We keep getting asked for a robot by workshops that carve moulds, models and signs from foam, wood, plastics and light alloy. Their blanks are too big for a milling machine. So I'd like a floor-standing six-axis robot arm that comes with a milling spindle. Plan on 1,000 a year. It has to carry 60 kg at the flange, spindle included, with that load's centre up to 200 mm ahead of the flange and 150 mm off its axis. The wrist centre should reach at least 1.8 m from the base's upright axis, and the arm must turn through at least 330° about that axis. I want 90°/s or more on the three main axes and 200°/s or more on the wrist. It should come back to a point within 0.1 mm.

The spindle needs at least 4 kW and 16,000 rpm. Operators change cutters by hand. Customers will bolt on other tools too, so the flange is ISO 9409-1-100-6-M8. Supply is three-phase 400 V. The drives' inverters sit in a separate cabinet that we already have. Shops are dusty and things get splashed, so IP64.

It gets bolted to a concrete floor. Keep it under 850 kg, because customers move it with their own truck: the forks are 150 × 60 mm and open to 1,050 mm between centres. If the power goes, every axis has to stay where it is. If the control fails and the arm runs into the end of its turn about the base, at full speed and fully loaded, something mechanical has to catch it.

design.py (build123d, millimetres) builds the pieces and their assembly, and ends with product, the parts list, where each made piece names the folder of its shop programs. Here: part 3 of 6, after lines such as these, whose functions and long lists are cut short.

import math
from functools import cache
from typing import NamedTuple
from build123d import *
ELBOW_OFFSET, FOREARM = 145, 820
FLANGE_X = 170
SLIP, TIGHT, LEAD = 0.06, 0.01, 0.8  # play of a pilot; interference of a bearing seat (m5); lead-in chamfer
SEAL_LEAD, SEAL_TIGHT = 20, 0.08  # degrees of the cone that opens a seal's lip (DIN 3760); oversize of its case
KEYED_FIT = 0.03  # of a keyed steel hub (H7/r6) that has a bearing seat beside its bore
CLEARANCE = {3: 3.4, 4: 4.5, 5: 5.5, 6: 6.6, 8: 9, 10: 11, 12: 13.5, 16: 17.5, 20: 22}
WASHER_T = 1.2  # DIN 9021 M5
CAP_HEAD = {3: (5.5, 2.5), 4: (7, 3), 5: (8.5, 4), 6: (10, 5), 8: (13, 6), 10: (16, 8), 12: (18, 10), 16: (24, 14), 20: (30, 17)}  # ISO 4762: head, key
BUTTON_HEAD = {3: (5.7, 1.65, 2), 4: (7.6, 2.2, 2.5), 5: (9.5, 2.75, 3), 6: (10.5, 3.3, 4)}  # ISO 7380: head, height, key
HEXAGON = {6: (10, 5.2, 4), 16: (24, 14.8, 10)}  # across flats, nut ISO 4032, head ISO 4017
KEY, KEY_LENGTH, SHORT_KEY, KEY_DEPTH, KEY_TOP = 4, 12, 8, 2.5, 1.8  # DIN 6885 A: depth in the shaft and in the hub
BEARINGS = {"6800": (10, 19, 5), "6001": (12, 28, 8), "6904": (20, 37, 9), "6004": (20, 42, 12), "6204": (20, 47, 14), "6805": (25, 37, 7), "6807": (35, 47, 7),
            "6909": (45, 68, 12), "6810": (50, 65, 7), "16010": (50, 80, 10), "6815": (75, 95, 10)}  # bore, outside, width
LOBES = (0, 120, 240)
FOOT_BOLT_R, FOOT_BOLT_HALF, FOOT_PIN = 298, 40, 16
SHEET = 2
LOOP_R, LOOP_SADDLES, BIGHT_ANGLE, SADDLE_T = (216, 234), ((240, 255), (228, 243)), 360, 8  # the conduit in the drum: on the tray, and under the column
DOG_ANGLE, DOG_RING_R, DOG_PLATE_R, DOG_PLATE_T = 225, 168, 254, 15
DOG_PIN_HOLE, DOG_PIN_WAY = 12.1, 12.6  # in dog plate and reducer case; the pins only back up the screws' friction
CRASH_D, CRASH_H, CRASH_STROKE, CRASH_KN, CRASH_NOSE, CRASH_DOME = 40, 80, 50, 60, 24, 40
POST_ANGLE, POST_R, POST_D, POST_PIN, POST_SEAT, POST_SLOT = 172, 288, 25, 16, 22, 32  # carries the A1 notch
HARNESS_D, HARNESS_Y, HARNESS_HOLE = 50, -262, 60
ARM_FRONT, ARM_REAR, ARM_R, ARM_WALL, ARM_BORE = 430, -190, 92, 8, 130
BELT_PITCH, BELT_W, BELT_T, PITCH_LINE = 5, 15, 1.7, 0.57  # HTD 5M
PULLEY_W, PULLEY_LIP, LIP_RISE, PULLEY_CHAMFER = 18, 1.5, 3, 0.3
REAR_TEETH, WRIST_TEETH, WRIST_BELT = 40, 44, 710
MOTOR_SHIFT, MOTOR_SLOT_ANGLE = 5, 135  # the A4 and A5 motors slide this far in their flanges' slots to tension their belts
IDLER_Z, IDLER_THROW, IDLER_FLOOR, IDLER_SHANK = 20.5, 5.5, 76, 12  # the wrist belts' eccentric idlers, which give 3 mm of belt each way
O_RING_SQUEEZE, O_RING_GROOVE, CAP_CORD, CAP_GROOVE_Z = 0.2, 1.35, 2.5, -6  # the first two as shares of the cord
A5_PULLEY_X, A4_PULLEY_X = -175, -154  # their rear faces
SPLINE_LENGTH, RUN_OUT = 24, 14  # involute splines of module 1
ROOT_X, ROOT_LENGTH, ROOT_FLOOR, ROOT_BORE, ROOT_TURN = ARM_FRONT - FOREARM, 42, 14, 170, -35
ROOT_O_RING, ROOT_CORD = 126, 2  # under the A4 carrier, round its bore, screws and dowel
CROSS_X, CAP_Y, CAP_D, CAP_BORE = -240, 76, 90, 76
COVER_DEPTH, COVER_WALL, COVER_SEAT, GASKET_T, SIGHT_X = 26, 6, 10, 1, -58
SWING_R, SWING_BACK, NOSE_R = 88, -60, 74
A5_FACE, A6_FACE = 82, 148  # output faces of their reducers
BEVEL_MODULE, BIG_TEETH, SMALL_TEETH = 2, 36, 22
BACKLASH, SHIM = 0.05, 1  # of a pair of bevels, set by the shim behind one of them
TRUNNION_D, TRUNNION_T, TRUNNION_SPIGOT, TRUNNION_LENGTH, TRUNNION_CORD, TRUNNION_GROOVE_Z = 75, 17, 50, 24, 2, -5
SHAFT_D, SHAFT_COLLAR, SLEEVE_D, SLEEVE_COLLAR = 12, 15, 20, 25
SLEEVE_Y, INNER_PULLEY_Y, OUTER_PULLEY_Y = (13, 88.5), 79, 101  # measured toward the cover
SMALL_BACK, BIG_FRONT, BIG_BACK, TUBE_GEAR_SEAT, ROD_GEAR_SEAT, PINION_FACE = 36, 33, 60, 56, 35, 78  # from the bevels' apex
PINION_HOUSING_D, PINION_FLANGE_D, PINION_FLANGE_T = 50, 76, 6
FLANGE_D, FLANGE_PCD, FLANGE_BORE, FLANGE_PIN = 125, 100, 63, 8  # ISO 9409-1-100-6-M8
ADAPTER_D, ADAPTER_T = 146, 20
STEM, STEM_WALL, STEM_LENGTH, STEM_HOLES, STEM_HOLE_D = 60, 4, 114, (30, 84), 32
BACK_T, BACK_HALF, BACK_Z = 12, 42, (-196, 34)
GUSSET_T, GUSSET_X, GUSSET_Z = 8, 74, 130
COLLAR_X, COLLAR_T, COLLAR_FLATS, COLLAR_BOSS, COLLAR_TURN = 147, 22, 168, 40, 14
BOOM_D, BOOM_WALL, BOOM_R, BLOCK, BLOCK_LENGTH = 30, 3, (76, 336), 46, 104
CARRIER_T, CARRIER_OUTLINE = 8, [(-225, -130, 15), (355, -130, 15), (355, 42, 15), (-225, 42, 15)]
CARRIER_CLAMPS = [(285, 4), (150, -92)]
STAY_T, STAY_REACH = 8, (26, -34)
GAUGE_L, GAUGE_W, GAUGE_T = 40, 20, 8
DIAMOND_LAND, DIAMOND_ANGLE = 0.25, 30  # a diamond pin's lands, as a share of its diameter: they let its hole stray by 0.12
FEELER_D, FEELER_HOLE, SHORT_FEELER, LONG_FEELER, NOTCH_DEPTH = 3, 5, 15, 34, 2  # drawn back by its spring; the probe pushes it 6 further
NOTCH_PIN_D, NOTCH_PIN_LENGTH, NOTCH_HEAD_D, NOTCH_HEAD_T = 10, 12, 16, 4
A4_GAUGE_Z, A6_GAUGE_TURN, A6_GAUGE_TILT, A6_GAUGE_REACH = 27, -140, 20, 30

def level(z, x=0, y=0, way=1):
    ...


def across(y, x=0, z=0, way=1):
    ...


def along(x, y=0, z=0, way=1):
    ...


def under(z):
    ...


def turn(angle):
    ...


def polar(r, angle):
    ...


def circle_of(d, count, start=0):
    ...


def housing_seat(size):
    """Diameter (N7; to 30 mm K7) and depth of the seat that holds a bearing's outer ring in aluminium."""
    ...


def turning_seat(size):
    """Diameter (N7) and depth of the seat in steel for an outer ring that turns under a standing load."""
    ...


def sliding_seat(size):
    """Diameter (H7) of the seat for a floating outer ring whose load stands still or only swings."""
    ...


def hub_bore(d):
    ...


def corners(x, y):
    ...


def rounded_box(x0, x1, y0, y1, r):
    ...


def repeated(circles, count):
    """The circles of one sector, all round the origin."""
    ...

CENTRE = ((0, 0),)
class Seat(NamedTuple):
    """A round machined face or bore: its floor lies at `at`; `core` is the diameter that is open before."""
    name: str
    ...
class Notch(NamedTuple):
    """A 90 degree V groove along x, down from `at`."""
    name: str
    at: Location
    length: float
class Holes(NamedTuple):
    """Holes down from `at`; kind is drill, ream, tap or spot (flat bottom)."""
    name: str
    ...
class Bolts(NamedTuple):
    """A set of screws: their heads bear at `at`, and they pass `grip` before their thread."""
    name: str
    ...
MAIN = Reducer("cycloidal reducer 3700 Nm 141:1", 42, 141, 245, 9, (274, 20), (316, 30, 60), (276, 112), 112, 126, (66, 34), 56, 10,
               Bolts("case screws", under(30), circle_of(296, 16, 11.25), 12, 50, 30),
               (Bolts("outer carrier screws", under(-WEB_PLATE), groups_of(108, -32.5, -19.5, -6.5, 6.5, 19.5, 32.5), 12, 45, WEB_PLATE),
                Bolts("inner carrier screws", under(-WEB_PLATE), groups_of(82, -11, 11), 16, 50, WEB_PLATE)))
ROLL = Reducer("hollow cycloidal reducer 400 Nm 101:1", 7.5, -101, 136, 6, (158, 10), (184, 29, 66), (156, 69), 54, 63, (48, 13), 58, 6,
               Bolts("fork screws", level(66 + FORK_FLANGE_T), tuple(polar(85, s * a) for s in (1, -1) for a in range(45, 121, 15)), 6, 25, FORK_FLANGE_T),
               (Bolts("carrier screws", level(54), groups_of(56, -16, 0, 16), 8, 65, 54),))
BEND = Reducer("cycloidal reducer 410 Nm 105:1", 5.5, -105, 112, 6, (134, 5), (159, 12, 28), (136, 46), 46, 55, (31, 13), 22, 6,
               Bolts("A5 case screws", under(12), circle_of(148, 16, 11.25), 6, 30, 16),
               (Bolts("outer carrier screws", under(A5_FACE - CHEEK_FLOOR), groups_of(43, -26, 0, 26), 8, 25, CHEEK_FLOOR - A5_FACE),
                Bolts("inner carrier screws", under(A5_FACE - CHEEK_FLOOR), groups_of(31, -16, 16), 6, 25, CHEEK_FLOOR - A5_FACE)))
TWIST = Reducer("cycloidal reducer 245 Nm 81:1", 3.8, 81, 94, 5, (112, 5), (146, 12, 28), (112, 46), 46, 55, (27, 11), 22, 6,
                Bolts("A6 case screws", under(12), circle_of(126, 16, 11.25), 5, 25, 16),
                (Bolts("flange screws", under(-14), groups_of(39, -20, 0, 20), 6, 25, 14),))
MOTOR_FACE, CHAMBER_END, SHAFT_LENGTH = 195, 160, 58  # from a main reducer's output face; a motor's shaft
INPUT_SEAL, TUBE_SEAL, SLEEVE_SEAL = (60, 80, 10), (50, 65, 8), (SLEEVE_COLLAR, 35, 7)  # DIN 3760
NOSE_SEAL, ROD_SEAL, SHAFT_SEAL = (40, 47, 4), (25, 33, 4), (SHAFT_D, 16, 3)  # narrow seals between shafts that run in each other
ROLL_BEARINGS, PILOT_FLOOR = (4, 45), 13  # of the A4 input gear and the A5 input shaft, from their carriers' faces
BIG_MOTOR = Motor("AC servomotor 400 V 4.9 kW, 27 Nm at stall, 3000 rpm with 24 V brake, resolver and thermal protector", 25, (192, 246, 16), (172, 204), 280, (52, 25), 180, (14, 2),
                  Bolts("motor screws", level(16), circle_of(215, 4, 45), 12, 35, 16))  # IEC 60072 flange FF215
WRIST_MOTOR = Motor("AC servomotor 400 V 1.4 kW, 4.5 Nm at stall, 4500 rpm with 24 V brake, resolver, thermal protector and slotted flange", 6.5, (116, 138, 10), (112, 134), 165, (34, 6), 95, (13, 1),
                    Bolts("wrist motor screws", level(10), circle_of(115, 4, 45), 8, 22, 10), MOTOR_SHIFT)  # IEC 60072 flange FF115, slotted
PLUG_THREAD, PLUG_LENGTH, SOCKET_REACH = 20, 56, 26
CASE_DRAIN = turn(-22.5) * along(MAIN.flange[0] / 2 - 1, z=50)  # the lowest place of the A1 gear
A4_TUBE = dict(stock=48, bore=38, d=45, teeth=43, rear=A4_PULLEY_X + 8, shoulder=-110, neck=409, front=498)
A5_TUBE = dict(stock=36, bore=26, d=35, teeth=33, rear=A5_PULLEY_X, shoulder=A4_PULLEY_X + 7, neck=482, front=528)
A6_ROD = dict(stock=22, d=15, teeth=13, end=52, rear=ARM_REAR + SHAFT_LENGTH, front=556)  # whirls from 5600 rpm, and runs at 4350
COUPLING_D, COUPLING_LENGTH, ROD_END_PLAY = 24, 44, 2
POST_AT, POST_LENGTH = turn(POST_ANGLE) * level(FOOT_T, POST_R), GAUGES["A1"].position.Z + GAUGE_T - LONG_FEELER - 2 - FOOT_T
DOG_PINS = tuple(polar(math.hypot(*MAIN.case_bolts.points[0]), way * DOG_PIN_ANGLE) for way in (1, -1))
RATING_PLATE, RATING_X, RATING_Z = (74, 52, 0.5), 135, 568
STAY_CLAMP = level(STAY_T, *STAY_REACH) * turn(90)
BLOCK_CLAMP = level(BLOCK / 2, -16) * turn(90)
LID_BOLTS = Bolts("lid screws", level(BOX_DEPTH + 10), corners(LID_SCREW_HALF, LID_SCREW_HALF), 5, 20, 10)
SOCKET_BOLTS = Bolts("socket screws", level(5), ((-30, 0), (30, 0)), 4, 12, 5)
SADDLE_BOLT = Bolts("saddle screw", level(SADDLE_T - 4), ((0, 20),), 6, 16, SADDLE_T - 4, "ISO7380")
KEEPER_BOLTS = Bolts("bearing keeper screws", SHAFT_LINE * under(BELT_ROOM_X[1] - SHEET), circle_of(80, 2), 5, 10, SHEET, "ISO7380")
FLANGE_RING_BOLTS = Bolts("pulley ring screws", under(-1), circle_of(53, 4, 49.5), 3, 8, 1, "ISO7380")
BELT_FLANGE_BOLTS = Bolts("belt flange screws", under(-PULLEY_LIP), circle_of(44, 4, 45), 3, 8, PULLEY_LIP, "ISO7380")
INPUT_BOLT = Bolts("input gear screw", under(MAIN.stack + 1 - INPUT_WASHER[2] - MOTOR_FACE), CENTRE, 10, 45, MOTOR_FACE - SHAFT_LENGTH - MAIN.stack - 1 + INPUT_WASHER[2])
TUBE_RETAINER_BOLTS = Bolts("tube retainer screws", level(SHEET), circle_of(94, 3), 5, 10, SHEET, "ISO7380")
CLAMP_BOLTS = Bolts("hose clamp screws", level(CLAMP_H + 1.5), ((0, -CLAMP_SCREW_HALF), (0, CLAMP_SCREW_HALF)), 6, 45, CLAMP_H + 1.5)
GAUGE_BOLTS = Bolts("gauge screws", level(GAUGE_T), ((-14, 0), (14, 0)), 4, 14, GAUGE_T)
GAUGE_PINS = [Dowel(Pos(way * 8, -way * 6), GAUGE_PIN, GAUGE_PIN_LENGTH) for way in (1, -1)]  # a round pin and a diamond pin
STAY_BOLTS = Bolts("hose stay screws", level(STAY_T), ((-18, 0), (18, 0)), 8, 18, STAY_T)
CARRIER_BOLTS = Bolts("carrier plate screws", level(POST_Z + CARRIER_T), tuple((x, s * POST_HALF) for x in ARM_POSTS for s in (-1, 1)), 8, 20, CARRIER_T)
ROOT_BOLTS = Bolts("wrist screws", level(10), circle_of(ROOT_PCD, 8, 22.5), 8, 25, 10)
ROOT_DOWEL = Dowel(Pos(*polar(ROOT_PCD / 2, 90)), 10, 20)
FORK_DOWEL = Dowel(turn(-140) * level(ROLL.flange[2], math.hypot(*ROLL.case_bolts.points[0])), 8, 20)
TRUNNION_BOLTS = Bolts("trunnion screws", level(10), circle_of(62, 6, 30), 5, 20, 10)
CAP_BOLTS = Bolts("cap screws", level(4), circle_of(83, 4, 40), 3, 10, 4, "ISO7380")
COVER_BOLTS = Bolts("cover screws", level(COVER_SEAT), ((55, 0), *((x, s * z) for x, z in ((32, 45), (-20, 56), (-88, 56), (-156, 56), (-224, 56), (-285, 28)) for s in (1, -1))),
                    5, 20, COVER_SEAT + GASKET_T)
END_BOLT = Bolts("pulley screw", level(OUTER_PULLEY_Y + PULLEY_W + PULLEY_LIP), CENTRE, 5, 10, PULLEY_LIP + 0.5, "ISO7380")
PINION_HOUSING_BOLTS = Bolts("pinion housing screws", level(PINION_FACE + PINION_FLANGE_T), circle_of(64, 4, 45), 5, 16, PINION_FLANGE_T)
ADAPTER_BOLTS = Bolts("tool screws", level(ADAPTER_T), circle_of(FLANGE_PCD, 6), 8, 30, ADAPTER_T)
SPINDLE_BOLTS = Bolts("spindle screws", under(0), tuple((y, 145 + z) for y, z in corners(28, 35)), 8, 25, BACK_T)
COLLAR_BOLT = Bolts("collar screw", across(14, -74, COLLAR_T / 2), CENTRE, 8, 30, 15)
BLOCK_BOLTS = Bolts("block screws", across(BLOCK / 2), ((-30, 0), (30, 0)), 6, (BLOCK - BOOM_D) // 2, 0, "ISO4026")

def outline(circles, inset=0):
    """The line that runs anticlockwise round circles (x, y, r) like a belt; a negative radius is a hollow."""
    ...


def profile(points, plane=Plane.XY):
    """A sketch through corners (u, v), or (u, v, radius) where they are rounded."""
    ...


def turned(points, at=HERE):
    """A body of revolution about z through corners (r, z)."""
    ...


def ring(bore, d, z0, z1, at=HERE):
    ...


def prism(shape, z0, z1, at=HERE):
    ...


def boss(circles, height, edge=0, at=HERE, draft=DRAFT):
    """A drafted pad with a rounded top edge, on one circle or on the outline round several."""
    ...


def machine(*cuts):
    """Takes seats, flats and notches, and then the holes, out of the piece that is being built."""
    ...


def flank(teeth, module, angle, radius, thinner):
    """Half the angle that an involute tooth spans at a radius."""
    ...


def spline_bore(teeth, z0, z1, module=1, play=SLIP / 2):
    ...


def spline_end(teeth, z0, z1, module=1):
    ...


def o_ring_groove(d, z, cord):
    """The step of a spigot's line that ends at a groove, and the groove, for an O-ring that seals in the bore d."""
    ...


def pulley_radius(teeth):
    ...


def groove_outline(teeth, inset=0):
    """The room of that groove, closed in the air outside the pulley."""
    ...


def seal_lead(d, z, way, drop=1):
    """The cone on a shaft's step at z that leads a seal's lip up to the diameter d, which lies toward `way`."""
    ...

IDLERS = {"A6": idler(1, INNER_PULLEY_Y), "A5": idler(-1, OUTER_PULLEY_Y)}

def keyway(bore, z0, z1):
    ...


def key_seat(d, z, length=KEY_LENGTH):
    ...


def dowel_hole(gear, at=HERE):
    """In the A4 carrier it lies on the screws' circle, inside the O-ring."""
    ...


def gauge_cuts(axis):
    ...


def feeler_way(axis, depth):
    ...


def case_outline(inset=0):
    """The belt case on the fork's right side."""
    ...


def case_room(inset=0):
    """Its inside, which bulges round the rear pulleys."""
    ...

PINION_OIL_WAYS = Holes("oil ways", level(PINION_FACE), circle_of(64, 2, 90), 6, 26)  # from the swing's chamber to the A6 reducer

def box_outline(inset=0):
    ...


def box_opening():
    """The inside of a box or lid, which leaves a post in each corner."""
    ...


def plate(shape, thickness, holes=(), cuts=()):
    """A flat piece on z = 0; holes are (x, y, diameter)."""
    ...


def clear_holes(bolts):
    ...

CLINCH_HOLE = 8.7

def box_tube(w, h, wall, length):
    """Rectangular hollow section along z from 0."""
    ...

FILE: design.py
def make_hose_stay():
    x, y = STAY_REACH
    return plate(profile([(-32, 14, 8), (-32, -14, 8), (x - 40, y - 25, 8), (x + 40, y - 25, 8), (x + 40, y + 25, 8), (32, 14, 8)]), STAY_T, clear_holes(STAY_BOLTS), STAY_THREADS)


STAY_THREADS = [CLAMP_BOLTS.on(STAY_CLAMP).tapped(STAY_T + 2)]
CARRIER_THREADS = [CLAMP_BOLTS.on(level(CARRIER_T, x, y)).tapped(CARRIER_T + 2) for x, y in CARRIER_CLAMPS]


def make_carrier_plate():
    return plate(profile(CARRIER_OUTLINE), CARRIER_T, clear_holes(CARRIER_BOLTS), CARRIER_THREADS)


def make_bearing_retainer():
    """Lies captive between the A4 tube's bearing and its pulley."""
    with BuildSketch() as shape:
        Circle(38)
        SlotOverall(92, 12)
    return plate(shape.sketch, SHEET, [(0, 0, 62), *[(x, y, CLEARANCE[5]) for x, y in KEEPER_BOLTS.points]])


def make_tube_bearing_retainer():
    with BuildSketch() as shape:
        Circle(54)
    return plate(shape.sketch, SHEET, [(0, 0, 73), *clear_holes(TUBE_RETAINER_BOLTS)])


def make_pulley_ring():
    """Shuts the A5 tube's bearing into the A4 pulley, and is that pulley's second lip."""
    with BuildSketch() as shape:
        Circle(pulley_radius(REAR_TEETH) + LIP_RISE)
    return plate(shape.sketch, FLANGE_RING_BOLTS.grip, [(0, 0, 43), *clear_holes(FLANGE_RING_BOLTS)])


def make_belt_flange():
    """Shuts the inner shaft's bearing into an inner pulley, and is that pulley's second lip."""
    with BuildSketch() as shape:
        Circle(pulley_radius(WRIST_TEETH) + LIP_RISE)
    return plate(shape.sketch, PULLEY_LIP, [(0, 0, 24), *clear_holes(BELT_FLANGE_BOLTS)])


def make_lid_gasket():
    return plate(Face(outline(box_outline()), [outline(box_opening())]), GASKET_T, clear_holes(LID_BOLTS))


def make_cover_gasket():
    return plate(Face(outline(case_outline()), [outline(case_room())]), GASKET_T, clear_holes(COVER_BOLTS))


def make_pulley_disc():
    with BuildSketch() as shape:
        Circle(pulley_radius(WRIST_TEETH) + LIP_RISE)
    return plate(shape.sketch, PULLEY_LIP, [(0, 0, CLEARANCE[5])])


# ================================================================ the wrist's drive train: turned pieces along z, as (radius, z) outside and inside
def spindle_of(outside, inside=()):
    return turned([*outside, *(inside[::-1] or [(0, outside[-1][1]), (0, outside[0][1])])])


def stepped(start, *steps, inside=False, chamfer=0.5):
    """The line of a shaft or bore from z = start through steps (diameter, to z), with a lead-in at both ends."""
    line, c = [], chamfer if inside else -chamfer
    for d, end in steps:
        line += [(d / 2, start), (d / 2, end)]
        start = end
    (r0, z0), (r1, z1) = line[0], line[-1]
    return [(r0 + c, z0), (r0, z0 + chamfer), *line[1:-1], (r1, z1 - chamfer), (r1 + c, z1)]


ROOT_LINES = (stepped(-6, (ARM_BORE - SLIP, 0), (2 * ARM_R, ROOT_LENGTH), chamfer=LEAD),
              stepped(-6, (54, ROOT_FLOOR - TUBE_SEAL[2]), (TUBE_SEAL[1], ROOT_FLOOR), (ROLL.hub + SLIP, ROOT_FLOOR + 5), (ROOT_BORE, ROOT_LENGTH), inside=True, chamfer=LEAD))
ROOT_CUTS = [ROOT_BOLTS.sunk(14, 9), ROOT_BOLTS.clear(), ROLL.carrier_bolts[0].on(level(ROOT_FLOOR)).tapped(), dowel_hole(ROLL, level(ROOT_FLOOR)), ROOT_DOWEL.through(ROOT_FLOOR + 5),
             *gauge_cuts("A4"), feeler_way("A4", 6)]
ROOT_GROOVE = (ROOT_O_RING + 2 * (1 - O_RING_GROOVE) * ROOT_CORD, ROOT_O_RING + 2 * ROOT_CORD, ROOT_FLOOR - (1 - O_RING_SQUEEZE) * ROOT_CORD, ROOT_FLOOR)  # bore, outside, floor, top


def make_wrist_root():
    with BuildPart() as root:
        add(spindle_of(*ROOT_LINES))
        add(ring(*ROOT_GROOVE), mode=Mode.SUBTRACT)
        machine(*ROOT_CUTS)
    return root.part


def tube_line(stock, bore, d, teeth, rear, shoulder, neck, front):
    spline = front - SPLINE_LENGTH
    return stepped(rear, (d + TIGHT, shoulder), (stock, neck), (d, spline - RUN_OUT), (teeth - 2.6, spline), (d, front))


def drive_tube(sizes, key_at):
    with BuildPart() as tube:
        add(spindle_of(tube_line(**sizes), [(sizes["bore"] / 2, sizes[end]) for end in ("rear", "front")]))
        spline_end(sizes["teeth"], sizes["front"] - SPLINE_LENGTH, sizes["front"])
        key_seat(sizes["d"], key_at)
    return tube.part


A4_KEY, A5_KEY = A4_TUBE["rear"] + 12, A5_TUBE["rear"] + 10
PULLEY_KEY, BEVEL_KEY = OUTER_PULLEY_Y + 8, 27
SUN_LENGTH, SHAFT_END, COLLAR_END = 26, OUTER_PULLEY_Y + PULLEY_W - 0.5, SLEEVE_Y[0] - 2
SUN_FACE, PILOT_END = BEND.spur - A5_FACE, PILOT_FLOOR - A5_FACE


def belt_shaft_line(start, *steps):
    """Its gear is pressed against the collar from the short end; the long end passes the sleeve's seal."""
    return stepped(start, *steps, (SHAFT_COLLAR, COLLAR_END), (SHAFT_D + TIGHT, SHAFT_END))[:-2] + seal_lead(SHAFT_D + TIGHT, SHAFT_END, -1)


CROSS_LINE = belt_shaft_line(-BIG_BACK - BEARINGS["6001"][2], (SHAFT_D + TIGHT, -BIG_FRONT))
BEND_LINE = belt_shaft_line(PILOT_END, (BEARINGS["6800"][0] + TIGHT, PILOT_END + BEARINGS["6800"][2]), (SHAFT_D + TIGHT, SUN_FACE))
SLEEVE_SHOULDERS = (SMALL_BACK + BEARINGS["6004"][2], TRUNNION_T - SWING_BACK - BEARINGS["6204"][2])
SLEEVE_LINES = ([*stepped(SLEEVE_Y[0], (SLEEVE_D + TIGHT, SLEEVE_Y[1]))[:2], ((SLEEVE_D + TIGHT) / 2, SLEEVE_SHOULDERS[0]), *seal_lead(SLEEVE_COLLAR, SLEEVE_SHOULDERS[0], 1, 0.6),
                 *stepped(SLEEVE_SHOULDERS[0], (SLEEVE_COLLAR, SLEEVE_SHOULDERS[1]), (SLEEVE_D + TIGHT, SLEEVE_Y[1]))[2:]],
                stepped(SLEEVE_Y[0], (SHAFT_SEAL[1], SLEEVE_Y[0] + SHAFT_SEAL[2]), (SHAFT_D + 1, SLEEVE_Y[1]), inside=True, chamfer=0.3))
PINION_ENDS = (18.4, A6_FACE - TWIST.spur + SUN_LENGTH)  # flush with its two gears
PINION_SHOULDERS = (SLEEVE_SHOULDERS[0], PINION_FACE + PINION_FLANGE_T - BEARINGS["6004"][2])
PINION_LINE = stepped(PINION_ENDS[0], (SLEEVE_D + TIGHT, PINION_SHOULDERS[0]), (SLEEVE_COLLAR, PINION_SHOULDERS[1]), (SLEEVE_D + TIGHT, A6_FACE - TWIST.spur), (SHAFT_D + TIGHT, PINION_ENDS[1]))
ROD_LINE = stepped(A6_ROD["rear"], (A6_ROD["d"], A6_ROD["rear"] + SPLINE_LENGTH), (10.4, A6_ROD["rear"] + SPLINE_LENGTH + RUN_OUT), (A6_ROD["d"], A6_ROD["rear"] + A6_ROD["end"]),
                   (A6_ROD["stock"], A6_ROD["front"] - A6_ROD["end"]), (A6_ROD["d"], A6_ROD["front"] - SPLINE_LENGTH - RUN_OUT), (10.4, A6_ROD["front"] - SPLINE_LENGTH), (A6_ROD["d"], A6_ROD["front"]))
COUPLING_LINE = stepped(0, (COUPLING_D, COUPLING_LENGTH))


def make_a4_drive_tube():
    return drive_tube(A4_TUBE, A4_KEY)


def make_a5_drive_tube():
    return drive_tube(A5_TUBE, A5_KEY)


def make_a6_drive_rod():
    with BuildPart() as rod:
        add(spindle_of(ROD_LINE))
        for start in (A6_ROD["rear"], A6_ROD["front"] - SPLINE_LENGTH):
            spline_end(A6_ROD["teeth"], start, start + SPLINE_LENGTH)
    return rod.part


def make_spline_coupling():
    with BuildPart() as coupling:
        add(spindle_of(COUPLING_LINE))
        spline_bore(A6_ROD["teeth"], 0, COUPLING_LENGTH, play=-TIGHT)
    return coupling.part


def keyed_shaft(lines, keys, cuts=()):
    with BuildPart() as shaft:
        add(spindle_of(*lines))
        for seat in keys:
            key_seat(*seat)
        machine(*cuts)
    return shaft.part


CROSS_SEATS = [(SHAFT_D, -(BIG_FRONT + BIG_BACK - SHIM) / 2), (SHAFT_D, PULLEY_KEY)]
BEND_SEATS = [(SHAFT_D, SUN_FACE - SUN_LENGTH / 2), (SHAFT_D, PULLEY_KEY)]
SLEEVE_SEATS = [(SLEEVE_D, BEVEL_KEY), (SLEEVE_D, INNER_PULLEY_Y + SHORT_KEY / 2, SHORT_KEY)]
PINION_BOLTS = [Bolts("gear screw", end * level(WASHER_T), CENTRE, 5, 8, WASHER_T, "ISO7380") for end in (under(PINION_ENDS[0]), level(PINION_ENDS[1]))]  # each keeps its gear against a shoulder
PINION_SEATS = [(SLEEVE_D, BEVEL_KEY), (SHAFT_D, PINION_ENDS[1] - SUN_LENGTH / 2)]


def make_cross_shaft():
    return keyed_shaft([CROSS_LINE], CROSS_SEATS, [END_BOLT.tapped()])


def make_a5_input_shaft():
    return keyed_shaft([BEND_LINE], BEND_SEATS, [END_BOLT.tapped()])


def make_bevel_sleeve():
    return keyed_shaft(SLEEVE_LINES, SLEEVE_SEATS)


def make_a6_pinion_shaft():
    return keyed_shaft([PINION_LINE], PINION_SEATS, [bolt.tapped() for bolt in PINION_BOLTS])


def pulley_line(teeth, *hub):
    """Teeth from z = 0, then the lip, then the steps of the hub."""
    d = 2 * pulley_radius(teeth)
    return stepped(0, (d, PULLEY_W - PULLEY_LIP), (d + 2 * LIP_RISE, PULLEY_W), *hub, chamfer=PULLEY_CHAMFER)


def bore_line(*steps):
    return stepped(0, *steps, inside=True, chamfer=PULLEY_CHAMFER)


SHAFT_SHOULDER = -3  # of a motor's shaft, from its flange
MOTOR_HUB = (34, A5_PULLEY_X - ARM_REAR + PULLEY_W - PULLEY_LIP + SHAFT_SHOULDER)
PULLEY_SPACER = (A6_ROD["d"] + 0.1, 20, A4_PULLEY_X - A5_PULLEY_X)
PULLEY_HOLES = {"A4": [FLANGE_RING_BOLTS.tapped()], "inner": [BELT_FLANGE_BOLTS.tapped()]}
PULLEYS = {  # teeth, outside, bore; the keyway runs through the last diameter of the bore
    "motor": (REAR_TEETH, pulley_line(REAR_TEETH, MOTOR_HUB), [(A6_ROD["teeth"] / 2 - 1, z) for z in (0, MOTOR_HUB[1])]),
    "A4": (REAR_TEETH, pulley_line(REAR_TEETH, (56, 31), (50, 32)), bore_line(turning_seat("6807"), (A4_TUBE["d"] + TIGHT - KEYED_FIT, 32))),
    "A5": (REAR_TEETH, pulley_line(REAR_TEETH, (40, 21)), bore_line((hub_bore(A5_TUBE["d"]), 21))),
    "inner": (WRIST_TEETH, pulley_line(WRIST_TEETH, (29, 20)), bore_line(turning_seat("6001"), (SLEEVE_D + TIGHT - KEYED_FIT, 20))),
    "outer": (WRIST_TEETH, pulley_line(WRIST_TEETH, (30, 20), (19, 22)), bore_line((hub_bore(SHAFT_D), 22))),
}


def pulley(kind):
    teeth, outside, bore = PULLEYS[kind]
    with BuildPart() as wheel:
        add(spindle_of(outside, bore))
        if kind == "motor":
            spline_bore(A6_ROD["teeth"], 0, bore[-1][1], play=-TIGHT)
        else:
            keyway(2 * bore[-2][0], 0, bore[-1][1])
        machine(*PULLEY_HOLES.get(kind, ()))
        groove = prism(Face(groove_outline(teeth)), -1, PULLEY_W - PULLEY_LIP)
        with PolarLocations(0, teeth):
            add(groove, mode=Mode.SUBTRACT)
    return wheel.part


def make_motor_pulley():
    return pulley("motor")


def make_a4_pulley():
    return pulley("A4")


def make_a5_pulley():
    return pulley("A5")


def make_inner_pulley():
    return pulley("inner")


def make_outer_pulley():
    return pulley("outer")


BEARING_FLOAT = 0.1  # of the second outer ring of a pair, so that the two are not pressed against each other
TRUNNION_GROOVE = o_ring_groove(TRUNNION_SPIGOT, TRUNNION_GROOVE_Z, TRUNNION_CORD)
TRUNNION_SEATS = (SLEEVE_SHOULDERS[0] + SWING_BACK, SLEEVE_SHOULDERS[0] + SWING_BACK + 2, SLEEVE_SHOULDERS[1] + SWING_BACK - BEARING_FLOAT)  # floors of the 6004, the seal and the 6204
TRUNNION_LINES = (stepped(-TRUNNION_LENGTH, *TRUNNION_GROOVE, (TRUNNION_SPIGOT - SLIP, 0), (TRUNNION_D + TIGHT, TRUNNION_T)),
                  stepped(-TRUNNION_LENGTH, *zip((sliding_seat("6004"), 32, SLEEVE_SEAL[1]), TRUNNION_SEATS), (sliding_seat("6204"), TRUNNION_T), inside=True))
TRUNNION_CUTS = [TRUNNION_BOLTS.sunk(9.5, TRUNNION_T - TRUNNION_BOLTS.grip), TRUNNION_BOLTS.clear()]
PINION_HOUSING_LINES = (stepped(SMALL_BACK, (PINION_HOUSING_D - SLIP / 2, PINION_FACE), (PINION_FLANGE_D, PINION_FACE + PINION_FLANGE_T)),
                        stepped(SMALL_BACK, (sliding_seat("6004"), PINION_SHOULDERS[0]), (37, PINION_SHOULDERS[1] - BEARING_FLOAT), (sliding_seat("6004"), PINION_FACE + PINION_FLANGE_T), inside=True))
PINION_HOUSING_CUTS = [PINION_HOUSING_BOLTS.clear(), PINION_OIL_WAYS._replace(at=PINION_HOUSING_BOLTS.at, depth=PINION_FLANGE_T + 1)]
CAP_SEAT_R = housing_seat("6001")[0] / 2
CAP_GROOVE = o_ring_groove(CAP_BORE, CAP_GROOVE_Z, CAP_CORD)
CAP_LINES = (stepped(-16, *CAP_GROOVE, (CAP_BORE - SLIP, 0), (CAP_D, CAP_BOLTS.grip)), [(14.5, -16), (CAP_SEAT_R, -15.5), (CAP_SEAT_R, -8), (11, -8), (11, -5), (0, -5), (0, CAP_BOLTS.grip)])


def make_trunnion():
    with BuildPart() as trunnion:
        add(spindle_of(*TRUNNION_LINES))
        machine(*TRUNNION_CUTS)
    return trunnion.part


def make_pinion_housing():
    with BuildPart() as housing:
        add(spindle_of(*PINION_HOUSING_LINES))
        machine(*PINION_HOUSING_CUTS)
    return housing.part


def make_bearing_cap():
    with BuildPart() as cap:
        add(spindle_of(*CAP_LINES))
        machine(CAP_BOLTS.clear())
    return cap.part


ECCENTRIC_D, ECCENTRIC_COLLAR = 24, 2


def eccentric_line(axis):
    return [(ECCENTRIC_D / 2, 0), *stepped(0, (ECCENTRIC_D, IDLERS[axis].shoulder), (BEARINGS["6904"][0] + TIGHT, IDLERS[axis].bolt.grip))[2:]]


def eccentric_cuts(axis):
    bolt = IDLERS[axis].bolt
    return [bolt.clear(), Holes("pin spanner", bolt.at, ((-IDLER_THROW, 0),), 4, 6)]


def eccentric(axis):
    """Its shank lies round the screw, so it stays in its place while the eccentric is turned."""
    with BuildPart() as post:
        add(spindle_of(eccentric_line(axis)))
        add(ring(IDLER_SHANK, 2 * ECCENTRIC_D, 0, IDLERS[axis].shoulder - ECCENTRIC_COLLAR, Pos(IDLER_THROW, 0)), mode=Mode.SUBTRACT)
        machine(*eccentric_cuts(axis))
    return post.part


def make_a5_belt_eccentric():
    return eccentric("A5")


def make_a6_belt_eccentric():
    return eccentric("A6")


# ================================================================ zeroing gauges
GAUGE_CUTS = [GAUGE_BOLTS.clear(), Holes("cartridge", level(GAUGE_T), CENTRE, 8, GAUGE_T + 2.5, "tap"), *[pin.through(GAUGE_T) for pin in GAUGE_PINS]]
A6_GAUGE_CUTS = [GAUGE_CUTS[0], GAUGE_CUTS[1]._replace(points=((0, A6_GAUGE_REACH),)), *GAUGE_CUTS[2:]]
NOTCH_PIN_LINE = stepped(-NOTCH_PIN_LENGTH, (NOTCH_PIN_D + 3 * TIGHT, 0), (NOTCH_HEAD_D, NOTCH_HEAD_T))

PIN_NOTCH = Notch("zero notch", level(NOTCH_HEAD_T), NOTCH_HEAD_D + 2)
POST_LINE = stepped(-POST_SEAT, (POST_PIN + 4 * TIGHT, 0), (POST_D, POST_LENGTH))
POST_NOTCH = Notch("A1 zero notch", level(POST_LENGTH), POST_D + 2)


def make_gauge_holder():
    return plate(rounded_box(-GAUGE_L / 2, GAUGE_L / 2, -GAUGE_W / 2, GAUGE_W / 2, 6), GAUGE_T, cuts=GAUGE_CUTS)


def make_a6_gauge_holder():
    """Reaches over the A6 reducer to the tool flange's rim."""
    shape = rounded_box(-GAUGE_L / 2, GAUGE_L / 2, -GAUGE_W / 2, GAUGE_W / 2, 6)
    return plate([*shape[:2], (0, A6_GAUGE_REACH, 8), *shape[2:]], GAUGE_T, cuts=A6_GAUGE_CUTS)


def make_notch_pin():
    with BuildPart() as pin:
        add(spindle_of(NOTCH_PIN_LINE))
        machine(PIN_NOTCH)
    return pin.part


def make_notch_post():
    with BuildPart() as post:
        add(spindle_of(POST_LINE))
        machine(POST_NOTCH)
    return post.part


# ================================================================ tool flange, hose holder and spindle bracket
FLANGE_T = FLANGE_X - A6_FACE
FLANGE_LINES = (stepped(-4, (FLANGE_D, 4), (FLANGE_D - 3, 7), (FLANGE_D, FLANGE_T), chamfer=LEAD),
                stepped(-4, (TWIST.hub + SLIP, 0), (40, FLANGE_T - 6), (FLANGE_BORE, FLANGE_T), inside=True))
FLANGE_BOLTS = TWIST.carrier_bolts[0].on(under(0))
FLANGE_DOWEL = Holes("tool dowel", level(FLANGE_T), ((0, FLANGE_PCD / 2),), FLANGE_PIN, 9, "ream")
FLANGE_NOTCH = Notch("A6 zero notch", turn(90 + A6_GAUGE_TURN) * along(FLANGE_D / 2, z=-3) * turn(90), 6)
FLANGE_CUTS = [FLANGE_BOLTS.sunk(11, 8), FLANGE_BOLTS.clear(), ADAPTER_BOLTS.on(level(FLANGE_T)).tapped(14), FLANGE_DOWEL, dowel_hole(TWIST, level(FLANGE_T))._replace(depth=FLANGE_T + 1)]
ADAPTER_LINE = stepped(-5, (FLANGE_BORE - SLIP, 0), (ADAPTER_D, ADAPTER_T), chamfer=LEAD)
ADAPTER_CUTS = [ADAPTER_BOLTS.clear(), FLANGE_DOWEL._replace(at=level(ADAPTER_T), depth=ADAPTER_T + 1)]


def make_tool_flange():
    with BuildPart() as flange:
        add(spindle_of(*FLANGE_LINES))
        machine(*FLANGE_CUTS, FLANGE_NOTCH)
    return flange.part


def make_adapter_disc():
    with BuildPart() as disc:
        add(spindle_of(ADAPTER_LINE))
        machine(*ADAPTER_CUTS)
    return disc.part


STEM_CUTS = [Holes("lightening holes", along(STEM / 2), tuple((0, z) for z in STEM_HOLES), STEM_HOLE_D, STEM + 1, "spot")]


def make_bracket_stem():
    with BuildPart() as stem:
        add(box_tube(STEM, STEM, STEM_WALL, STEM_LENGTH))
        machine(*STEM_CUTS)
    return stem.part


def make_bracket_plate():
    driver_ways = [(x, y, 14) for x, y in ADAPTER_BOLTS.points if y < -1]
    return plate(rounded_box(-BACK_HALF, BACK_HALF, *BACK_Z, 6), BACK_T, clear_holes(SPINDLE_BOLTS) + driver_ways)


def make_bracket_gusset():
    return plate(profile([(0, 0), (-GUSSET_X, 0), (-GUSSET_X, -10), (-10, -GUSSET_Z), (0, -GUSSET_Z)]), GUSSET_T, [(-26, -34, 30)])


COLLAR_OUTLINE = [(*polar(COLLAR_FLATS / 2 / math.cos(math.pi / 8), 22.5 + 45 * k), 12) for k in range(8)]
COLLAR_CUTS = [Seat("bore", level(-1), FLANGE_D, COLLAR_T + 1, fit=True), COLLAR_BOLT.sunk(14, 40), COLLAR_BOLT.clear(), COLLAR_BOLT.tapped(),
               Holes("boom bore", along(BOOM_R[0] + 36, z=COLLAR_BOSS / 2), CENTRE, BOOM_D + 0.25, 36, "spot")]
BOOM_SCREWS = Bolts("boom screws", level(COLLAR_BOSS), ((BOOM_R[0] + 10, 0), (BOOM_R[0] + 26, 0)), 5, (COLLAR_BOSS - BOOM_D) // 2, 0, "ISO4026")
COLLAR_SLIT = 2


def collar_shape():
    nose, half = BOOM_R[0] + 36, COLLAR_BOSS / 2 + 2
    return profile([(nose, -half, 4), (nose, half, 4), (COLLAR_FLATS / 2 + 13, half, 11), *COLLAR_OUTLINE[1:7], (COLLAR_FLATS / 2 + 13, -half, 11)])


def make_flange_collar():
    with BuildPart() as collar:
        extrude(collar_shape(), COLLAR_BOSS)
        with Locations((ADAPTER_D / 2 + 1, 0, COLLAR_T)):
            Box(2 * COLLAR_FLATS, 2 * COLLAR_FLATS, COLLAR_BOSS, align=(Align.MAX, Align.CENTER, Align.MIN), mode=Mode.SUBTRACT)
        machine(*COLLAR_CUTS, BOOM_SCREWS.tapped(8))
        Box(COLLAR_FLATS, COLLAR_SLIT, 2 * COLLAR_BOSS, align=(Align.MAX, Align.CENTER, Align.CENTER), mode=Mode.SUBTRACT)
    return collar.part


def make_hose_boom():
    with BuildPart() as boom:
        add(ring(BOOM_D - 2 * BOOM_WALL, BOOM_D, *BOOM_R))
    return boom.part


BLOCK_CUTS = [Holes("boom bore", along(BLOCK_LENGTH / 2), CENTRE, BOOM_D + 0.25, BLOCK_LENGTH + 1, "spot"), CLAMP_BOLTS.on(BLOCK_CLAMP).tapped(11), BLOCK_BOLTS.tapped(11),
              Holes("end holes", along(BLOCK_LENGTH / 2), corners(17, 17)[::2], 4, 8, "tap")]


def make_boom_block():
    with BuildPart() as block:
        Box(BLOCK_LENGTH, BLOCK, BLOCK)
        machine(*BLOCK_CUTS)
    return block.part


# ================================================================ bought reducers: lobes and teeth are left plain
def bore_of(gear):
    return gear.hub + 2 * gear.race


def disc_span(gear):
    """Where the two cycloid discs lie, between the carrier's two plates."""
    return 0.4 * gear.stack, 0.8 * gear.stack


def crank_spots(gear):
    return circle_of(2 * gear.crank[0], 3, 60)


def posts(gear, play=0):
    """The carrier's three posts, or with play the windows for them."""
    inner, outer, half = gear.pinion / 2 + 0.1 * gear.hub - play, gear.hub / 2 - 3 + play, 24 + 2 * play
    section = Pos((inner + outer) / 2, 0, 0.6 * gear.stack) * Face.make_rect(outer - inner, 0.4 * gear.stack, Plane.XZ)
    return [turn(a - half) * Solid.revolve(section, 2 * half, Axis.Z) for a in LOBES]


def case_holes(gear):
    drain = [Holes("drain face", CASE_DRAIN * level(2), CENTRE, 18, 2, "spot"), Holes("drain", CASE_DRAIN, CENTRE, 12, 13, "tap", 1.5), Holes("drain way", CASE_DRAIN, CENTRE, 8, 28)]
    pins = Holes("dog pins", turn(DOG_ANGLE) * gear.case_bolts.at, DOG_PINS, DOG_PIN_WAY, gear.case_bolts.grip + 1)
    if gear is ROLL:
        return [gear.case_bolts.tapped(), FORK_DOWEL.seat()]
    return [gear.case_bolts.clear(), *([*drain, pins] if gear is MAIN else [])]


def carrier_holes(gear):
    return [bolts.clear() if gear is ROLL else bolts.tapped() for bolts in gear.carrier_bolts]


def spigot_seal(gear):
    """Where the O-ring on the case's spigot lies, and its cord."""
    return gear.flange[2] + 7, 3.5 if gear.hub == MAIN.hub else 2


def make_spigot_ring(gear):
    return make_o_ring(gear.spigot[0] + SLIP, spigot_seal(gear)[1])


def make_reducer_case(gear):
    (neck, start), (flange, z0, z1), (spigot, end), (low, high) = gear.neck, gear.flange, gear.spigot, disc_span(gear)
    with BuildPart() as case:
        add(spindle_of(stepped(start, (neck, z0), (flange, z1), (spigot, end)), [(bore_of(gear) / 2, z) for z in (start, end)]))
        with BuildSketch(Plane.XY.offset(low)), PolarLocations(bore_of(gear) / 2, 40):  # ring pins
            Circle(gear.race / 2.5)
        extrude(amount=high - low)
        (_, near), (root, far) = o_ring_groove(spigot + SLIP, *spigot_seal(gear))
        if gear is ROLL:
            machine(Notch("A4 zero notch", turn(ROOT_TURN) * along(neck / 2, z=A4_GAUGE_Z - ROOT_FLOOR) * turn(90), 8))
        else:
            add(ring(root, spigot + 1, near, far), mode=Mode.SUBTRACT)
        machine(*case_holes(gear))
    return case.part


def make_reducer_carrier(gear):
    low, high = disc_span(gear)
    with BuildPart() as carrier:
        add([spindle_of(stepped(0, (gear.hub, low))), ring(0, gear.hub, high, gear.stack), *posts(gear)])
        add([ring(0, gear.pinion + 2, 0 if gear is ROLL else high, gear.stack), *[ring(0, gear.crank[1], low / 2, gear.stack, Pos(*spot)) for spot in crank_spots(gear)]], mode=Mode.SUBTRACT)
        if gear is ROLL:
            _, d, width = BEARINGS["6810"]
            add([ring(0, d, 0, ROLL_BEARINGS[0] + width), ring(0, d, ROLL_BEARINGS[1], gear.stack)], mode=Mode.SUBTRACT)
        elif gear is BEND:
            add([ring(0, 16, 0, low), ring(0, sliding_seat("6800"), PILOT_FLOOR - 1, low)], mode=Mode.SUBTRACT)
        machine(*carrier_holes(gear), dowel_hole(gear, under(0)))
    return carrier.part


def make_cycloid_discs(gear):
    """The pair of discs, half a turn of the cranks apart."""
    (low, high), throw = disc_span(gear), gear.race / 8
    with BuildPart() as discs:
        for x, z0, z1 in ((throw, low + 0.5, (low + high) / 2), (-throw, (low + high) / 2, high - 0.5)):
            add(ring(gear.pinion + 5, gear.hub + 0.9 * gear.race, z0, z1, Pos(x, 0)))
        add([*posts(gear, 1), *[ring(0, gear.crank[1] * 1.4, low, high, Pos(*spot)) for spot in crank_spots(gear)]], mode=Mode.SUBTRACT)
    return discs.part


def make_reducer_crank(gear):
    (low, high), (radius, d) = disc_span(gear), gear.crank
    with BuildPart() as crank:
        add(spindle_of(stepped(low / 2, (d, low), (1.4 * d, high), (d, gear.stack + 1), (2 * radius - gear.pinion - 1, gear.spur))))
    return crank.part


def make_input_gear(gear):
    with BuildPart() as pinion:
        if gear is ROLL:  # a hollow shaft in two bearings of its own
            d, back, floor = TUBE_SEAL[0], -TUBE_SEAL[2] - 4, gear.spur - NOSE_SEAL[2]
            add(spindle_of([*seal_lead(d, back, 1, 1.2), (d / 2, gear.stack - 2), (gear.pinion / 2, gear.stack - 2), (gear.pinion / 2, gear.spur)]))
            add(ring(0, d + 5, ROLL_BEARINGS[0] - 2, ROLL_BEARINGS[0]))  # its circlip
            spline_bore(A4_TUBE["teeth"], back, gear.spur)
            add([ring(0, A4_TUBE["d"] + 1, back, gear.stack - SPLINE_LENGTH), ring(0, NOSE_SEAL[1], floor, gear.spur)], mode=Mode.SUBTRACT)
        elif gear in (BEND, TWIST):
            add(spindle_of(stepped(gear.spur - SUN_LENGTH, (gear.pinion, gear.spur)), stepped(gear.spur - SUN_LENGTH, (hub_bore(SHAFT_D), gear.spur), inside=True)))
            keyway(SHAFT_D, 0, gear.spur)
        else:  # drawn onto the end of its motor's shaft by a screw
            d, hub = INPUT_SEAL[0], gear.spur + 4
            add(spindle_of([*stepped(gear.stack + 1, (gear.pinion, hub))[:2], *seal_lead(d, hub, 1, (d - gear.pinion) / 2), (d / 2, MOTOR_FACE - 4)]))
            spline_bore(BIG_MOTOR.spline[0], MOTOR_FACE - SHAFT_LENGTH, MOTOR_FACE, BIG_MOTOR.spline[1])
            machine(INPUT_BOLT.on(level(MOTOR_FACE)).clear())
    return pinion.part


def make_main_bearing(gear):
    """One of the pair of angular-contact bearings that carry the joint."""
    with BuildPart() as bearing:
        add(ring(gear.hub + 0.1, bore_of(gear), 0, gear.stack / 8))
    return bearing.part


def make_lip_seal(shaft, d, width, oversize=SEAL_TIGHT):
    """Drawn free: its lip is narrower than the shaft. The oil lies on its +z side."""
    r, rim, lip, wall = shaft / 2, (d + oversize) / 2, shaft / 2 - 0.04 * (d - shaft), min(1.5, (d - shaft) / 7)
    with BuildPart() as seal:
        add(turned([(r + 0.7 * wall, 0), (rim, 0), (rim, width), (rim - wall, width), (rim - wall, wall), (r + 1.7 * wall, wall), (r + 1.3 * wall, 0.8 * width), (lip, 0.8 * width), (lip, 0.6 * width)]))
    return seal.part


def make_output_seal(gear):
    return make_lip_seal(gear.hub, bore_of(gear), gear.stack / 12, 0)


# ================================================================ bought servomotors
def motor_bays(motor):
    """Bore of the frame, the shaft, and the spans of stator, brake and resolver."""
    length = motor.length
    return 0.84 * motor.body[0], motor.spline[1] * (motor.spline[0] + 2) + 4, (0.15 * length, 0.58 * length), (0.6 * length, 0.76 * length), (0.86 * length, 0.94 * length)


def motor_sockets(motor):
    """The mouths of the power and the resolver socket, which look along +x."""
    return [along(SOCKET_REACH, motor.body[0] / 2 + 28, motor.length - back) for back in (0.58 * motor.body[0], 22)]


def octagon(square, diagonal, inset=0):
    a = square / 2 - 8
    b = (diagonal / 2 - 8) * math.sqrt(2) - a
    return repeated([(a - inset, b - 0.4 * inset, 8), (b - 0.4 * inset, a - inset, 8)], 4)


def make_motor_frame(motor):
    (square, diagonal), length, (bore, shaft, _, _, _) = motor.body, motor.length, motor_bays(motor)
    shield, thick = 0.78 * length, motor.flange[2]
    with BuildPart() as frame:
        add([ring(0, motor.pilot - SLIP, -3, 0), prism(octagon(*motor.flange[:2]), 0, thick), prism(octagon(square, diagonal, 2), thick, shield), prism(octagon(square, diagonal), shield, length - 14)])
        add(Solid.make_loft([level(z) * outline(octagon(square, diagonal, inset)) for z, inset in ((length - 14, 3), (length, 10))]))
        add(boss([(0, 0, motor.cap[0] / 2)], motor.cap[1], 3, level(length)))
        flute = 1.15 * motor.bolts.size
        add([prism([(0, 0, flute), (40, 0, flute)], thick, length + 1, Pos(*spot) * turn(45 + 90 * k)) for k, spot in enumerate(motor.bolts.points)], mode=Mode.SUBTRACT)  # flutes for the screws
        add(boss(rounded_box(-0.24 * square, 0.24 * square, 4, 0.58 * square + 20, 6), 20, 2, across(square / 2 - 12, z=length)))  # terminal box
        add(boss(rounded_box(-0.27 * square, 0.27 * square, length - shield - 4, length - thick - 14, 4), 16, 1.5, across(square / 2 - 6, z=length)))  # its cover plate
        add(prism(Face(outline(octagon(square, diagonal, -2)), [outline(octagon(square, diagonal, 3))]), thick + 10, thick + 11.5), mode=Mode.SUBTRACT)  # seam of the front shield
        for mouth in motor_sockets(motor):
            add([boss([(0, 0, 14)], 35, 6, across(square / 2 + 7, z=mouth.position.Z)), ring(0, 24, -SOCKET_REACH, 0, mouth)])
            add(ring(0, PLUG_THREAD, -10, 0, mouth), mode=Mode.SUBTRACT)
        add(spindle_of(stepped(-4, (shaft + 1, 0.02 * length), (2 * shaft, 0.09 * length), (bore, 0.77 * length), (2 * shaft, 0.85 * length), (0.5 * bore, 0.96 * length), chamfer=0.1)), mode=Mode.SUBTRACT)
        if motor.slot:
            with BuildSketch(), Locations(*motor.bolts.points):
                SlotCenterToCenter(motor.slot, CLEARANCE[motor.bolts.size], MOTOR_SLOT_ANGLE)
            extrude(amount=thick, mode=Mode.SUBTRACT)
        else:
            machine(motor.bolts.clear())
    return frame.part


def make_motor_stator(motor):
    bore, _, (z0, z1), _, _ = motor_bays(motor)
    with BuildPart() as stator:
        add([ring(0.6 * bore, bore, z0 + 8, z1 - 8), ring(0.66 * bore, 0.9 * bore, z0 - 4, z1)])
    return stator.part


def shaft_holes(motor):
    return [] if motor is WRIST_MOTOR else [INPUT_BOLT.tapped()]


def make_motor_rotor(motor):
    (bore, shaft, (z0, z1), brake, resolver), (teeth, module) = motor_bays(motor), motor.spline
    with BuildPart() as rotor:
        add(spindle_of(stepped(-SHAFT_LENGTH, (shaft - 4, SHAFT_SHOULDER), (shaft, z0 + 8), (0.6 * bore - 1.5, z1 - 8), (shaft, brake[0] + 6), (0.7 * bore, brake[0] + 10), (shaft, resolver[1]))))
        spline_end(teeth, -SHAFT_LENGTH, SHAFT_SHOULDER, module)
        machine(*shaft_holes(motor))
    return rotor.part


def make_motor_brake(motor):
    """Coil, armature and plate round the rotor's friction disc; it holds when the power is off."""
    bore, shaft, _, (z0, z1), _ = motor_bays(motor)
    with BuildPart() as brake:
        add(ring(shaft + 4, bore, z0, z1))
        add(ring(0, 0.7 * bore + 2, z0 + 5.7, z0 + 10.3), mode=Mode.SUBTRACT)
    return brake.part


def make_motor_resolver(motor):
    bore, shaft, _, _, span = motor_bays(motor)
    return make_washer(shaft + 1, 0.5 * bore, span[1] - span[0])


def make_motor_bearing(motor):
    shaft = motor_bays(motor)[1]
    return make_washer(shaft + 0.06, 2 * shaft, 0.07 * motor.length)


# ================================================================ bought gears, belts and bearings
def make_bevel_gear(teeth, face, bore, hub):
    """A mitre gear with its apex at the origin and a tooth on +x; hub and the seats in bore are steps (diameter, to z)."""
    # the Zerol teeth are drawn straight, without their lengthwise curve
    m, cone = BEVEL_MODULE, teeth * BEVEL_MODULE / math.sqrt(2)
    toe, virtual = 1 - face / cone, teeth * math.sqrt(2)
    spot = lambda share, height: (share * (cone + height) / math.sqrt(2), share * (cone - height) / math.sqrt(2))
    front, back = spot(toe, -2 * m), spot(1, -2.4 * m)
    gap = []
    for side, heights in ((1, (-1.25, -0.6, 0, 0.6, 1.2)), (-1, (1.2, 0.6, 0, -0.6, -1.25))):
        for height in heights:
            rise, across_tooth = polar(cone + height * m, side * (180 / virtual - flank(virtual, m, 20, cone + height * m, BACKLASH / 2)))
            gap.append(Vector(spot(1, rise - cone)[0], across_tooth, spot(1, rise - cone)[1]))
    small, big = ([p * share for p in gap] for share in (toe - 0.05, 1.05))
    sides = [small, big[::-1], *[(small[k], small[k - 1], big[k - 1], big[k]) for k in range(len(gap))]]
    cutter = Solid(Shell([Face(Wire.make_polygon(side)) for side in sides]))
    with BuildPart() as gear:
        steps = stepped(back[1], *hub, chamfer=0.2)[1:]
        if "spline" in bore:  # the hub's end enters a seal
            steps[-2:] = seal_lead(*hub[-1], -1, 0.6)
        add(turned([(0, front[1]), front, spot(toe, m), spot(1, m), back, *steps, (0, hub[-1][1])]))
        for d, z in bore.get("seats", ()):
            add(ring(0, d, 0, z), mode=Mode.SUBTRACT)
        if "relief" in bore:
            add(ring(0, bore["relief"], bore["floor"], bore["floor"] + SHAPER_RELIEF), mode=Mode.SUBTRACT)
        if "key" in bore:
            add(ring(0, hub_bore(bore["key"]), 0, hub[-1][1]), mode=Mode.SUBTRACT)
            keyway(bore["key"], 0, hub[-1][1])
        else:
            spline_bore(bore["spline"], bore.get("floor", 0), hub[-1][1])
        add([turn((k + 0.5) * 360 / teeth) * cutter for k in range(teeth)], mode=Mode.SUBTRACT)
    return gear.part


ROD_SEAL_Z = ROD_GEAR_SEAT + BEARINGS["6805"][2] + ROD_SEAL[2]
SEAL_WEB, SHAPER_RELIEF = 2, 3  # the shoulder behind the rod seal; the groove in which the spline ends


def make_tube_bevel_gear():
    """Its spline is shaped blind from the hub's end, so the rod seal has a whole, plain seat and a shoulder."""
    floor = ROD_SEAL_Z + SEAL_WEB
    seats = ((BEARINGS["6805"][1] - TIGHT, ROD_SEAL_Z - ROD_SEAL[2]), (ROD_SEAL[1], ROD_SEAL_Z), (ROD_SEAL[1] - 2 * SEAL_WEB, floor))
    bore = {"spline": A5_TUBE["teeth"], "floor": floor, "relief": A5_TUBE["d"] + 1, "seats": seats}
    return make_bevel_gear(BIG_TEETH, 10, bore, ((58, TUBE_GEAR_SEAT), (BEARINGS["16010"][0] + TIGHT, 70), (NOSE_SEAL[0], 79)))


def make_rod_bevel_gear():
    floor = FOREARM + CROSS_X - A6_ROD["front"] - ROD_END_PLAY
    return make_bevel_gear(SMALL_TEETH, 8, {"spline": A6_ROD["teeth"], "floor": floor}, ((28, ROD_GEAR_SEAT), (ROD_SEAL[0] + TIGHT, ROD_SEAL_Z + 2)))


def make_sleeve_bevel_gear():
    return make_bevel_gear(SMALL_TEETH, 8, {"key": SLEEVE_D}, ((32, SMALL_BACK - SHIM),))


def make_cross_bevel_gear():
    return make_bevel_gear(BIG_TEETH, 10, {"key": SHAFT_D, "seats": ((2 * SHAFT_D, BIG_FRONT),)}, ((30, BIG_BACK - SHIM),))


def make_belt(teeth, centres, *idlers):
    """The back of a toothed belt, from a pulley at the origin to one on +x and past idlers (x, y, r); its teeth are left off."""
    wheels = [(0, 0, pulley_radius(teeth)), (centres, 0, pulley_radius(teeth)), *idlers]
    with BuildPart() as belt:
        extrude(Face(outline(wheels, -0.05 - BELT_T), [outline(wheels, -0.05)]), BELT_W, dir=(0, 0, 1))
    return belt.part


def make_o_ring(bore, cord):
    """Drawn free on the floor of its groove, so it reaches into the bore by its squeeze."""
    with BuildPart() as seal:
        Torus(bore / 2 + (O_RING_SQUEEZE - 0.5) * cord, cord / 2)
    return seal.part


def make_root_o_ring():
    """A face seal, drawn free: it stands out of its groove by its squeeze."""
    with BuildPart() as seal:
        Torus((ROOT_O_RING + ROOT_CORD) / 2, ROOT_CORD / 2)
    return seal.part


def make_clinch_nut():
    with BuildPart() as nut:
        add([ring(6, 11, 0, 4.1), ring(6, CLINCH_HOLE + 0.03, -1.4, 0)])
    return nut.part


def make_cable_saddle():
    """A screw-down saddle with its band drawn round the conduit, which lies along y."""
    (_, y), = SADDLE_BOLT.points
    with BuildPart() as saddle:
        add([prism(rounded_box(-16, 16, -9, y + 9, 3), 0, SADDLE_T - 0.5), ring(HARNESS_D, HARNESS_D + 4, -7, 7, across(0, z=SADDLE_T + HARNESS_D / 2))])
        machine(SADDLE_BOLT.sunk(12, 4), SADDLE_BOLT.clear())
    return saddle.part


def make_rating_plate():
    w, h, thickness = RATING_PLATE
    with BuildPart() as blank:
        add([prism(rounded_box(-w / 2, w / 2, -h / 2, h / 2, 3), 0, thickness), *[boss([(x, y, 2)], 1.8, 1) for x, y in corners(w / 2 - 4, h / 2 - 4)]])  # with the heads of its rivets
    return blank.part


def make_washer(bore, d, thickness):
    with BuildPart() as washer:
        add(ring(bore, d, 0, thickness))
    return washer.part


def ball_row(size, play=0):
    bore, d, width = BEARINGS[size]
    return Pos(0, 0, width / 2) * Solid.make_torus((bore + d) / 4, 0.14 * (d - bore) + play)


def make_inner_ring(size):
    """The inner ring with its row of balls as one ring."""
    bore, d, width = BEARINGS[size]
    with BuildPart() as inner:
        add([ring(bore, (bore + d) / 2 - 0.05, 0, width), ball_row(size)])
    return inner.part


def make_outer_ring(size):
    bore, d, width = BEARINGS[size]
    with BuildPart() as outer:
        add(ring((bore + d) / 2 + 0.05, d, 0, width))
        add(ball_row(size, SLIP / 2), mode=Mode.SUBTRACT)
    return outer.part


# ================================================================ bought fasteners and fittings
def hex_socket(flats, top, depth):
    add(prism(profile([polar(flats / math.sqrt(3), 60 * k) for k in range(6)]), top - depth, top), mode=Mode.SUBTRACT)


def hexagon(flats, z0, z1):
    corner = flats / math.sqrt(3)
    return prism(profile([polar(corner, 60 * k) for k in range(6)]), z0, z1) & spindle_of(stepped(z0, (2 * corner + 0.2, z1), chamfer=flats / 14))


def make_screw(standard, size, length):
    shank = [(0, -length), (size / 2 - 0.6, -length), (size / 2, 0.6 - length), (size / 2, 0)]
    with BuildPart() as screw:
        if standard == "ISO4762":
            head, key = CAP_HEAD[size]
            add(turned([*shank, (head / 2, 0), (head / 2, 0.9 * size), (0.44 * head, size), (0, size)]))
            hex_socket(key, size, 0.55 * size)
        elif standard == "ISO7380":
            head, height, key = BUTTON_HEAD[size]
            add(turned([*shank, (head / 2, 0), (head / 2, 0.15 * height), (0.42 * head, 0.55 * height), (0.24 * head, height), (0, height)]))
            hex_socket(key, height, 0.6 * height)
        elif standard == "ISO4026":
            add(turned([*shank, (0, 0)]))
            hex_socket(size / 2, 0, size / 2)
        else:
            add([turned([*shank, (0, 0)]), hexagon(HEXAGON[size][0], 0, HEXAGON[size][2])])
    return screw.part


def make_nut(size):
    with BuildPart() as nut:
        add(hexagon(HEXAGON[size][0], 0, HEXAGON[size][1]))
        Hole(size / 2)
    return nut.part


def make_pin(d, z0, z1):
    with BuildPart() as pin:
        add(spindle_of(stepped(z0, (d, z1), chamfer=d / 10)))
    return pin.part


def make_flat_sided_pin():
    """Its flats face the round pin, so the distance of the two may stray."""
    with BuildPart() as pin:
        add(spindle_of(stepped(0, (FOOT_PIN + 4 * TIGHT, 26), (FOOT_PIN - TIGHT, 45), chamfer=2)))
        with Locations((0, 0, 26)), PolarLocations(FOOT_PIN / 4, 2):
            Box(FOOT_PIN, FOOT_PIN, 20, align=(Align.MIN, Align.CENTER, Align.MIN), mode=Mode.SUBTRACT)
    return pin.part


def make_diamond_pin(d, length):
    """Four flats leave its head two narrow lands, on y."""
    head, half, slope = d - SLIP, DIAMOND_LAND * d / 2, math.tan(math.radians(DIAMOND_ANGLE))
    tip = math.sqrt((head / 2) ** 2 - half ** 2) + half / slope
    with BuildPart() as pin:
        add(spindle_of(stepped(0, (d + TIGHT, length / 2), (head, length), chamfer=d / 10)))
        with BuildSketch(Plane.XY.offset(length / 2)):
            Circle(d)
            Polygon((tip * slope, 0), (0, tip), (-tip * slope, 0), (0, -tip), mode=Mode.SUBTRACT)
        extrude(amount=length, mode=Mode.SUBTRACT)
    return pin.part


@cache
def make_key(length, less=0):
    with BuildPart() as key:
        with BuildSketch():
            SlotOverall(length - less, KEY - less)
        extrude(amount=KEY)
    return key.part


def make_screw_plug(thread, length, head, height):
    with BuildPart() as plug:
        add(spindle_of(stepped(-length, (thread, 0), (head, height))))
        hex_socket(6, height, 4)
    return plug.part


def make_buffer(d, height, stud, length):
    with BuildPart() as buffer:
        add(turned([(0, -length), (stud / 2, -length), (stud / 2, 0), (d / 2, 0), (d / 2, height, d / 10), (0, height)]))
    return buffer.part


def make_crash_buffer():
    """A crush tube with a stud and a domed steel nose, which yields at an even force and is then replaced."""
    rim = CRASH_H - CRASH_DOME + math.sqrt(CRASH_DOME ** 2 - (CRASH_NOSE / 2) ** 2)
    with BuildPart() as buffer:
        add(make_buffer(CRASH_D, CRASH_H - 6, 10, 12))
        with BuildSketch(Plane.XZ):
            with BuildLine():
                side = Polyline((0, CRASH_H), (0, CRASH_H - 6), (CRASH_NOSE / 2, CRASH_H - 6), (CRASH_NOSE / 2, rim))
                RadiusArc(side @ 0, side @ 1, CRASH_DOME)
            make_face()
        revolve(axis=Axis.Z)
    return buffer.part


def make_gauge_cartridge(feeler):
    with BuildPart() as cartridge:
        add([spindle_of([(0.3, -feeler), (FEELER_D / 2, 2 - feeler), (FEELER_D / 2, -7), *stepped(-7, (8, 0), (13, 12))]), hexagon(14, 0, 4)])
    return cartridge.part


def make_plug():
    """A keyed round plug with its coupling thread and cable gland."""
    with BuildPart() as plug:
        add(spindle_of(stepped(-8, (PLUG_THREAD, 0), (27, 16), (23, 42), (20, PLUG_LENGTH))))
    return plug.part


def make_data_socket():
    with BuildPart() as socket:
        add([prism(rounded_box(-38, 38, -20, 20, 4), 0, SOCKET_BOLTS.grip), ring(0, 34, 0, 24), ring(0, 28, -14, 0)])
        add(ring(0, 28, 10, 24), mode=Mode.SUBTRACT)
        machine(SOCKET_BOLTS.clear())
    return socket.part


SOCKET_TAIL = 20
